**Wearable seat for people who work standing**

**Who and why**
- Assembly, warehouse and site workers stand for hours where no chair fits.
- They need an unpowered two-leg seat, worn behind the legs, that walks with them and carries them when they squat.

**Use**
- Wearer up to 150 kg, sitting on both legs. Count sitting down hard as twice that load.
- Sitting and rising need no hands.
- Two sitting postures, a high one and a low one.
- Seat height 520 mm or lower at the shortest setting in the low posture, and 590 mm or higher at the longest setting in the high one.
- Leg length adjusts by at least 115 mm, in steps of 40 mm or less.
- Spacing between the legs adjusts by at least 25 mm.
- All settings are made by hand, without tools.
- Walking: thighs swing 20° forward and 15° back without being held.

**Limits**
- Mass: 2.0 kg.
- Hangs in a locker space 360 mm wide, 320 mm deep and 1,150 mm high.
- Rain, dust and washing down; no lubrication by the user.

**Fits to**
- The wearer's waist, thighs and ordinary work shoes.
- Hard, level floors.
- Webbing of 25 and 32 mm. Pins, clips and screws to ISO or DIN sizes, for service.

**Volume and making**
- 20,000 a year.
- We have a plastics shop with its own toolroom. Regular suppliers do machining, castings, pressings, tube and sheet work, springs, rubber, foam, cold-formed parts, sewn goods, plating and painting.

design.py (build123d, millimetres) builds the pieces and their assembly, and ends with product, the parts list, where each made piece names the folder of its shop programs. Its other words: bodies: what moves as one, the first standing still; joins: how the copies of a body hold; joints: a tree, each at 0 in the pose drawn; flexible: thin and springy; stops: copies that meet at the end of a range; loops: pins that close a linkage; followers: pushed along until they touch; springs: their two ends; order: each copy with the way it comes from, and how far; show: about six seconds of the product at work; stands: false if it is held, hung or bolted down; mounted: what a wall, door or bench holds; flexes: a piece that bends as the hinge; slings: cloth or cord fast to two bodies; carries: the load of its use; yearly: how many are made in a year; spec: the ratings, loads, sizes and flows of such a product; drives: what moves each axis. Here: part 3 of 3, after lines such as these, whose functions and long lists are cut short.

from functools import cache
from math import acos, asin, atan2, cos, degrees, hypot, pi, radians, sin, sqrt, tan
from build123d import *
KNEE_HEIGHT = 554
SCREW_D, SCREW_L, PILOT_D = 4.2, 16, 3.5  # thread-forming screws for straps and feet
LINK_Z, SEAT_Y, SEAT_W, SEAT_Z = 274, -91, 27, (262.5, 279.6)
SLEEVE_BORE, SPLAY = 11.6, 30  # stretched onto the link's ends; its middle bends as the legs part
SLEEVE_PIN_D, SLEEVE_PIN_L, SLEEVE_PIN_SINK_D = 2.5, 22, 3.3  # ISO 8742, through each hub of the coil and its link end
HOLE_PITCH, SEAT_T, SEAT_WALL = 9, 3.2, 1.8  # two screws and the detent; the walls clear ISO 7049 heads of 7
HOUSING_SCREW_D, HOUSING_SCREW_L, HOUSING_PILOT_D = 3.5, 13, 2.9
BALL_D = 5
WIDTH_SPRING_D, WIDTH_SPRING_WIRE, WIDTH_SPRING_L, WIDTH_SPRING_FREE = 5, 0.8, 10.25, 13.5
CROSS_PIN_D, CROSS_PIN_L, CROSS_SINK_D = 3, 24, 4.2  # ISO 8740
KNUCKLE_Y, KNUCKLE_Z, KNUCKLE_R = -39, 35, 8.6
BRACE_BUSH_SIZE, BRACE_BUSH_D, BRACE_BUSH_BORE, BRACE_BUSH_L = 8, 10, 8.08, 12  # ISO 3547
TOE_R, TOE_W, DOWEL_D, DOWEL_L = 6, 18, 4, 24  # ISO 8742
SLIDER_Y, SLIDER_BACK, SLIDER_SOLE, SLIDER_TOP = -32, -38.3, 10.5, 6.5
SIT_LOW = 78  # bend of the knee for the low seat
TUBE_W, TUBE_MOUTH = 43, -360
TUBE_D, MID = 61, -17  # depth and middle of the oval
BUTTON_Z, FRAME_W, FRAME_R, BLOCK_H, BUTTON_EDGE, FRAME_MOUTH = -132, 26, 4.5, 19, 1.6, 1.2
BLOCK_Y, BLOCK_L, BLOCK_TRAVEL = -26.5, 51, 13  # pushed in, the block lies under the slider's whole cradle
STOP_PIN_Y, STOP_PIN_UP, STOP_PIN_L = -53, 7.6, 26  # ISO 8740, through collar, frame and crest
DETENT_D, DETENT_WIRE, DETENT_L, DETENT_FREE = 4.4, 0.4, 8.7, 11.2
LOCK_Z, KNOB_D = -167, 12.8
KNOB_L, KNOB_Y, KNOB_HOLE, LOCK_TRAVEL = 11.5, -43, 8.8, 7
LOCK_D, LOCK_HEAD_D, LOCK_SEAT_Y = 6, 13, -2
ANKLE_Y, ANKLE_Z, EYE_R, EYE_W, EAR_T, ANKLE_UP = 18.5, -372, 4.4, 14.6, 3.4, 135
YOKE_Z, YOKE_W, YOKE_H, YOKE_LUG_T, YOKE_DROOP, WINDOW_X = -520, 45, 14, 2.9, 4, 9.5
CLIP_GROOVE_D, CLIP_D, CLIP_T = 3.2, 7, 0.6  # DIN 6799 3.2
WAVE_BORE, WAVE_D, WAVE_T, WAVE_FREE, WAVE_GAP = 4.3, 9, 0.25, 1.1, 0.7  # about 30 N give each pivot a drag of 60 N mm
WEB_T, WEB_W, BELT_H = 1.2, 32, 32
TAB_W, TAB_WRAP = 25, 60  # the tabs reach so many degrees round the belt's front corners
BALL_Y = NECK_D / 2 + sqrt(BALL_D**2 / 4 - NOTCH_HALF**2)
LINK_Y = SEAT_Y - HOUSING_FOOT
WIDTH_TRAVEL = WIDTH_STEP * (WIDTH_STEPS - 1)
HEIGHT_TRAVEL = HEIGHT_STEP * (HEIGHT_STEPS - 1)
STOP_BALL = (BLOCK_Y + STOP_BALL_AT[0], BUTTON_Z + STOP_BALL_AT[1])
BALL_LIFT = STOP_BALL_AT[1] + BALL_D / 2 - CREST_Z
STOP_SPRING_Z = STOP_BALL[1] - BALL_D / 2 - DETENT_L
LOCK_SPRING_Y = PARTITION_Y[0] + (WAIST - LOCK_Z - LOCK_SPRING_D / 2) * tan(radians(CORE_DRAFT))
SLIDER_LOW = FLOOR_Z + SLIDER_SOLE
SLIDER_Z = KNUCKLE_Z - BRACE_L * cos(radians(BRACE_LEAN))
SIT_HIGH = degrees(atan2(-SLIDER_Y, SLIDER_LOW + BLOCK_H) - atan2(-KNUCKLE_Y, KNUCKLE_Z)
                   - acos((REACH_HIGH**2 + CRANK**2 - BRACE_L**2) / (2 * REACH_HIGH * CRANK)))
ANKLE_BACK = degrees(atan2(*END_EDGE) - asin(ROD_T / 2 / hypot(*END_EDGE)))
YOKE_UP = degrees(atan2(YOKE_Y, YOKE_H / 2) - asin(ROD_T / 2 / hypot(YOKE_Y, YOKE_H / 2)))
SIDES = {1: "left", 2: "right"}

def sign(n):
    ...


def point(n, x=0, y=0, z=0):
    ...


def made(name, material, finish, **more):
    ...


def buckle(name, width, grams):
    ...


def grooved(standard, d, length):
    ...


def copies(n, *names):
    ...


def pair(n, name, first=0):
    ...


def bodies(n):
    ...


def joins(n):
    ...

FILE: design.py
def joints(n):
    side, s = SIDES[n], sign(n)

    def joint(name, kind, on, moves, at, axis, limits, **more):
        return {"name": f"{side} {name}", "type": kind, "on": on if on == "frame" else f"{side} {on}", "moves": f"{side} {moves}",
                "at": point(n, *at), "axis": axis, "range": limits, **more}

    return [
        # the detent keeps the slide; the turn has no stop, and its range is that of the wearer's thigh
        joint("hip", "turn-slide", "frame" if n == 1 else "link end", "thigh", (0, LINK_Y, LINK_Z), [s, 0, 0],
              {"slide": [0, WIDTH_TRAVEL], "turn": sorted([-30 * s, 55 * s])}, holds_by="hand"),
        joint("width detent", "slide", "thigh", "width ball", (-s * HOLE_PITCH, LINK_Y + BALL_Y, LINK_Z), [0, 1, 0], [0, 1]),
        # the knee swings with the wearer's leg; with the angle button in, it stops at SIT_HIGH
        joint("knee", "hinge", "thigh", "shank", (0, 0, 0), [-1, 0, 0], [0, SIT_LOW], after={f"{side} angle button": BLOCK_TRAVEL}, holds_by="hand"),
        joint("brace", "hinge", "thigh", "brace", (0, KNUCKLE_Y, KNUCKLE_Z), [-1, 0, 0], [-1, SIT_LOW]),
        joint("slider", "slide", "shank", "slider", (0, SLIDER_Y, SLIDER_Z), [0, 0, -1], [0, SLIDER_Z - SLIDER_LOW]),
        joint("angle button", "slide", "shank", "stop", (0, BLOCK_Y, BUTTON_Z), [0, -1, 0], [0, BLOCK_TRAVEL],
              holds_by=copies(n + 2, "Detent ball") + copies(n, "Button frame")),
        joint("angle detent", "slide", "stop", "stop ball", (0, *STOP_BALL), [0, 0, -1], [0, BALL_LIFT]),
        joint("height button", "slide", "shank", "lock", (0, LOCK_SEAT_Y, LOCK_Z), [0, 1, 0], [0, LOCK_TRAVEL]),
        joint("telescope", "slide", "shank", "leg", (0, MID, TUBE_MOUTH), [0, 0, -1], [0, HEIGHT_TRAVEL],
              after={f"{side} height button": LOCK_TRAVEL}, holds_by=copies(n, "Lock pin", "Inner leg")),
        joint("ankle", "hinge", "leg", "rod", (0, ANKLE_Y, ANKLE_Z), [1, 0, 0], [-ANKLE_BACK, ANKLE_UP], holds_by=copies(n, "Wave washer", "Ankle rod")),
        joint("heel", "hinge", "rod", "yoke", (0, ANKLE_Y, YOKE_Z), [1, 0, 0], [YOKE_DROOP - 180 - YOKE_UP, YOKE_DROOP + YOKE_UP],
              holds_by=copies(n + 2, "Wave washer") + copies(n, "Ankle rod")),
    ]


def springs(n):
    side, x = SIDES[n], -sign(n) * HOLE_PITCH
    ends = [(f"Width spring-{n}", "thigh", (x, SEAT_Y, LINK_Z), "width ball", (x, SEAT_Y - WIDTH_SPRING_L, LINK_Z)),
            (f"Detent spring-{n}", "stop", (0, STOP_BALL[0], STOP_SPRING_Z), "stop ball", (0, STOP_BALL[0], STOP_SPRING_Z + DETENT_L)),
            (f"Lock spring-{n}", "shank", (0, LOCK_SPRING_Y, LOCK_Z), "lock", (0, KNOB_Y, LOCK_Z))]
    return [{"copy": copy, "from": [f"{side} {a}", point(n, *p)], "to": [f"{side} {b}", point(n, *q)]} for copy, a, p, b, q in ends]


def put(names, way=None, travel=0, **more):
    return {"put": names if isinstance(names, list) else [names], **({"from": way, "travel": travel} if way else {}), **more}


UP, DOWN, FRONT, BACK, LEFT, RIGHT = [0, 0, 1], [0, 0, -1], [0, 1, 0], [0, -1, 0], [-1, 0, 0], [1, 0, 0]


def bush_steps(n, name):
    return [put(bush, way, 16) for bush, way in zip(pair(n, name), (LEFT, RIGHT))]


def pivot_steps(name, k):
    return [put(f"Wave washer-{k}", DOWN, 12), put(name, LEFT, 30), put(f"Pivot clip-{k}", DOWN, 10)]


def leg_steps(n):
    ball = f"Detent ball-{n + 2}"
    return [
        {"group": f"strut {n}", "steps": [put(f"Seat strut-{n}"), *bush_steps(n, "Knee bush")]},
        {"group": f"brace {n}", "steps": [put(f"Brace-{n}"), *bush_steps(n, "Brace bush"), put(f"Slider-{n}", DOWN, 15), put(f"Slider pin-{n}", RIGHT, 30)]},
        {"group": f"stop {n}", "steps": [
            put(f"Stop block-{n}"), put(f"Detent spring-{n}", UP, 20), put(ball, UP, 10),
            put(f"Button frame-{n}", FRONT, 36, aside={ball: [0, 0, -BALL_LIFT]})]},  # the crest's lead-in presses the ball down
        {"group": f"rod {n}", "steps": [put(f"Ankle rod-{n}"), put(f"Heel yoke-{n}", FRONT, 12), *pivot_steps(f"Yoke pin-{n}", n + 2)]},
        {"group": f"inner leg {n}", "steps": [
            put(f"Inner leg-{n}"), put(f"Foot-{n}", DOWN, 22), put(f"Washer-{n}", DOWN, 18), put(f"Foot screw-{n}", DOWN, 32),
            put(f"@rod {n}", FRONT, 20), *pivot_steps(f"Ankle pin-{n}", n)]},
        {"group": f"leg {n}", "steps": [
            put(f"Outer tube-{n}"), put(f"@stop {n}", BACK, 35), put(f"Stop pin-{n}", RIGHT, 30),
            put(f"Guide bush-{n}", DOWN, 30), put(f"@inner leg {n}", DOWN, 345),
            put(f"Lock pin-{n}", FRONT, 70), put(f"Lock spring-{n}", BACK, 30), put(f"Lock button-{n}", BACK, 25),
            put(f"@brace {n}", UP, 70), put(f"@strut {n}", UP, 65), put(f"Knee pin-{n}", RIGHT, 70), put(f"Brace pin-{n}", RIGHT, 55)]},
    ]


def link_steps(n):
    out = [sign(n), 0, 0]
    return [put(f"Link end-{n}", out, 22), put(f"Sleeve pin-{n}", UP if n == 1 else DOWN, 30),
            put(f"Link housing-{n}", out, 55), put(f"Cross pin-{n}", UP if n == 1 else DOWN, 30),
            put(f"Detent ball-{n}", FRONT, 18), put(f"Width spring-{n}", FRONT, 14)]


def pad_steps(n):
    return [{"group": f"thigh strap {n}", "steps": [put(copies(n, "Thigh buckle socket", "Thigh buckle plug")), put(f"Thigh strap-{n}", in_place="threaded")]},
            put(f"@thigh strap {n}", FRONT, 30), put(pair(n, "Washer", 2), FRONT, 10), put(pair(n, "Strap screw"), FRONT, 25),
            put(f"Cushion-{n}", FRONT, 25),
            # sewn together flat, and threaded as one
            *[put(copy, in_place="threaded") for copy in copies(n, "Shoe strap", "Sole guard", "Hook tab")]]


def both(**moves):
    """The same move on both legs."""
    return {f"{side} {name.replace('_', ' ')}": value for side in SIDES.values() for name, value in moves.items()}


def stance(side, hip, knee, ankle):
    """The hip counts forward, and the shoe stays level."""
    return {f"{side} hip.turn": hip if side == "right" else -hip, f"{side} knee": knee, f"{side} ankle": ankle,
            f"{side} heel": knee - hip - ankle + YOKE_DROOP}


def squat(hip, knee, ankle):
    return {**stance("left", hip, knee, ankle), **stance("right", hip, knee, ankle)}


NYLON, TOUGH_NYLON, ACETAL, PIN_STEEL = "PA6-GF30", "PA6", "acetal (POM)", "bolt steel 23MnB4"
BLACK, STEEL, STAINLESS = "#3a3a3a plastic", "zinc steel", "stainless steel"

product = {
    "name": "Wearable two-leg seat, 150 kg",
    "yearly": 20000,
    "pieces": {
        **made("Seat strut", NYLON, BLACK), **made("Cushion", "foam", "black foam"),
        **made("Link housing", NYLON, BLACK), **made("Link end", "aluminium 6061-T6", "black anodised aluminium"),
        **made("Link sleeve", "TPU", BLACK), **made("Width spring", "stainless steel 304", STAINLESS),
        **made("Knee bush", ACETAL, BLACK), **made("Knee pin", "stainless steel 304", STAINLESS, set=True),
        **made("Brace pin", PIN_STEEL, STEEL),
        **made("Brace", NYLON, BLACK), **made("Slider", NYLON, BLACK), **made("Outer tube", NYLON, BLACK),
        **made("Stop block", NYLON, BLACK), **made("Button frame", ACETAL, BLACK), **made("Detent spring", "stainless steel 304", STAINLESS),
        **made("Lock pin", PIN_STEEL, STEEL), **made("Lock spring", "stainless steel 304", STAINLESS),
        **made("Lock button", ACETAL, BLACK), **made("Guide bush", ACETAL, BLACK),
        **made("Inner leg", NYLON, BLACK), **made("Foot", "rubber EPDM", "black rubber"),
        **made("Ankle rod", TOUGH_NYLON, BLACK), **made("Heel yoke", "TPU", BLACK),
        **made("Ankle pin", "stainless steel 304", STAINLESS), **made("Yoke pin", "stainless steel 304", STAINLESS),
        **made("Shoe strap", "fabric", "#d8d8d8 fabric"), **made("Hook tab", "fabric", "#d8d8d8 fabric"),  # elastic loop tape and hook tape
        **made("Sole guard", "fabric", "#c8c8c8 plastic"),  # TPU-coated polyester webbing
        **made("Thigh strap", "fabric", "#383838 fabric"), **made("Suspender", "fabric", "#a8a8a8 fabric"),
        **made("Waist belt", "fabric", "#484848 fabric"), **made("Buckle tab", "fabric", "#484848 fabric"),
        **buckle("Belt", TAB_W, 4.5), **buckle("Thigh", WEB_W, 5.5),
        "Adjuster": {"bought": f"sew-on ladder adjuster {WEB_W} mm", "material": ACETAL, "finish": BLACK, "grams": 5},
        "Cross pin": grooved(8740, CROSS_PIN_D, CROSS_PIN_L),
        "Sleeve pin": grooved(8742, SLEEVE_PIN_D, SLEEVE_PIN_L),
        "Stop pin": grooved(8740, CROSS_PIN_D, STOP_PIN_L),
        "Brace bush": {"bought": f"polymer sleeve bush {BRACE_BUSH_SIZE}x{BRACE_BUSH_D}x{BRACE_BUSH_L}", "material": ACETAL, "finish": BLACK, "grams": 0.5},
        "Slider pin": grooved(8742, DOWEL_D, DOWEL_L),
        "Wave washer": {"bought": f"single-wave spring washer {WAVE_BORE}x{WAVE_D}x{WAVE_T}, free height {WAVE_FREE}, 80 N/mm", "material": "stainless steel 304",
                        "finish": STAINLESS, "grams": 0.1, "flexible": True},
        "Pivot clip": {"bought": f"DIN6799 {CLIP_GROOVE_D}", "finish": STAINLESS},
        "Detent ball": {"bought": f"BALL {BALL_D}", "finish": STAINLESS},
        "Housing screw": {"bought": f"TAPPING {HOUSING_SCREW_D}x{HOUSING_SCREW_L}"},
        "Strap screw": {"bought": f"TAPPING {SCREW_D}x{SCREW_L}"},
        "Foot screw": {"bought": f"TAPPING {SCREW_D}x{SCREW_L}"},
        "Washer": {"bought": "large washer ISO 7093 M4 A2", "material": "stainless steel 304", "finish": STAINLESS, "grams": 0.8},
    },
    "bodies": {"frame": copies(1, "Link sleeve", "Link end", "Sleeve pin"), "right link end": copies(2, "Link end", "Sleeve pin"), **bodies(1), **bodies(2)},
    "joins": joins(1) + joins(2),
    "joints": [{"name": "splay", "type": "hinge", "on": "frame", "moves": "right link end", "at": [0, LINK_Y, KNEE_HEIGHT + LINK_Z], "axis": [0, -1, 0],
                "range": [0, SPLAY], "flexes": "Link sleeve-1"}, *joints(1), *joints(2)],
    "loops": [{"between": [f"{side} brace", f"{side} slider"], "at": point(n, 0, SLIDER_Y, SLIDER_Z), "axis": [1, 0, 0]} for n, side in SIDES.items()],
    "stops": [{"joint": f"{side} {name}", "at": at, "between": copies(n, a, b)} for n, side in SIDES.items() for name, at, a, b in (
        ("knee", 0, "Seat strut", "Outer tube"), ("knee", SIT_LOW, "Slider", "Outer tube"),
        ("height button", LOCK_TRAVEL, "Lock button", "Outer tube"),
        ("telescope", 0, "Inner leg", "Guide bush"), ("telescope", HEIGHT_TRAVEL, "Inner leg", "Lock pin"),
        ("ankle", ANKLE_UP, "Ankle rod", "Inner leg"), ("heel", YOKE_DROOP + YOKE_UP, "Heel yoke", "Ankle rod"))]
    + [{"joint": f"{side} angle button", "at": at, "between": copies(n, "Stop block", "Stop pin")} for n, side in SIDES.items() for at in (0, BLOCK_TRAVEL)],
    "followers": [f for n, side in SIDES.items() for f in (
        {"joint": f"{side} width detent", "between": copies(n, "Detent ball", "Link end"), "toward": -1},
        {"joint": f"{side} angle detent", "between": [f"Detent ball-{n + 2}", f"Button frame-{n}"], "toward": -1})],
    "springs": springs(1) + springs(2),
    "slings": [[f"Suspender-{n}", "frame", f"{side} thigh"] for n, side in SIDES.items()],
    "order": [
        *leg_steps(1), *leg_steps(2),
        put("Link sleeve-1"), *link_steps(1), *link_steps(2),
        *[step for n in SIDES for step in (put(f"@leg {n}", FRONT, 30), put(pair(n, "Housing screw"), FRONT, 30))],
        *pad_steps(1), *pad_steps(2),
        {"group": "belt buckle", "steps": [put(["Belt buckle socket-1", "Belt buckle plug-1"]), put(["Buckle tab-1", "Buckle tab-2"], in_place="threaded")]},
        {"group": "belt", "steps": [put("Waist belt-1"), put("@belt buckle", FRONT, 60), put(["Adjuster-1", "Adjuster-2"], FRONT, 15)]},
        put("@belt", UP, 40), put(["Suspender-1", "Suspender-2"], in_place="threaded"),
    ],
    "show": [
        {"move": {**stance("left", 22, 30, 60), **stance("right", -15, 0, 40)}, "seconds": 0.7},
        {"move": {**stance("left", -15, 0, 40), **stance("right", 22, 30, 60), "splay": 8}, "seconds": 0.9},
        {"move": {**squat(0, 0, 60), "splay": 0, **both(height_button=LOCK_TRAVEL)}, "seconds": 0.6},
        {"move": both(telescope=HEIGHT_TRAVEL), "seconds": 0.7},
        {"move": {**both(height_button=0), "left hip.slide": WIDTH_TRAVEL, "right hip.slide": WIDTH_TRAVEL}, "seconds": 0.5},
        {"move": squat(40, SIT_HIGH - 0.2, 105), "seconds": 1.1},
        {"move": squat(34, SIT_HIGH - 9, 100), "seconds": 0.4},
        {"move": both(angle_button=BLOCK_TRAVEL), "seconds": 0.3},
        {"move": squat(55, SIT_LOW, 115), "seconds": 1},
    ],
    # in use the knees are bent and the load goes to the feet, with 736 N in each leg and up to 146 N m at its knee;
    # link and belt carry none of it
    "carries": [{"on": ["Cushion-1", "Cushion-2"], "newtons": 1472}],
    "drives": [],  # the wearer moves every axis
    "stands": False,
    "mounted": ["Waist belt-1"],  # worn round the waist
    "spec": {"grams": 2000, "size": [322, None, 1033],
             # the seated wearer's 146 N m at each knee, as a force across the tube's mouth
             "loads": [{"joint": f"{side} knee", "newtons": round(146000 / -TUBE_MOUTH)} for side in SIDES.values()]},
}
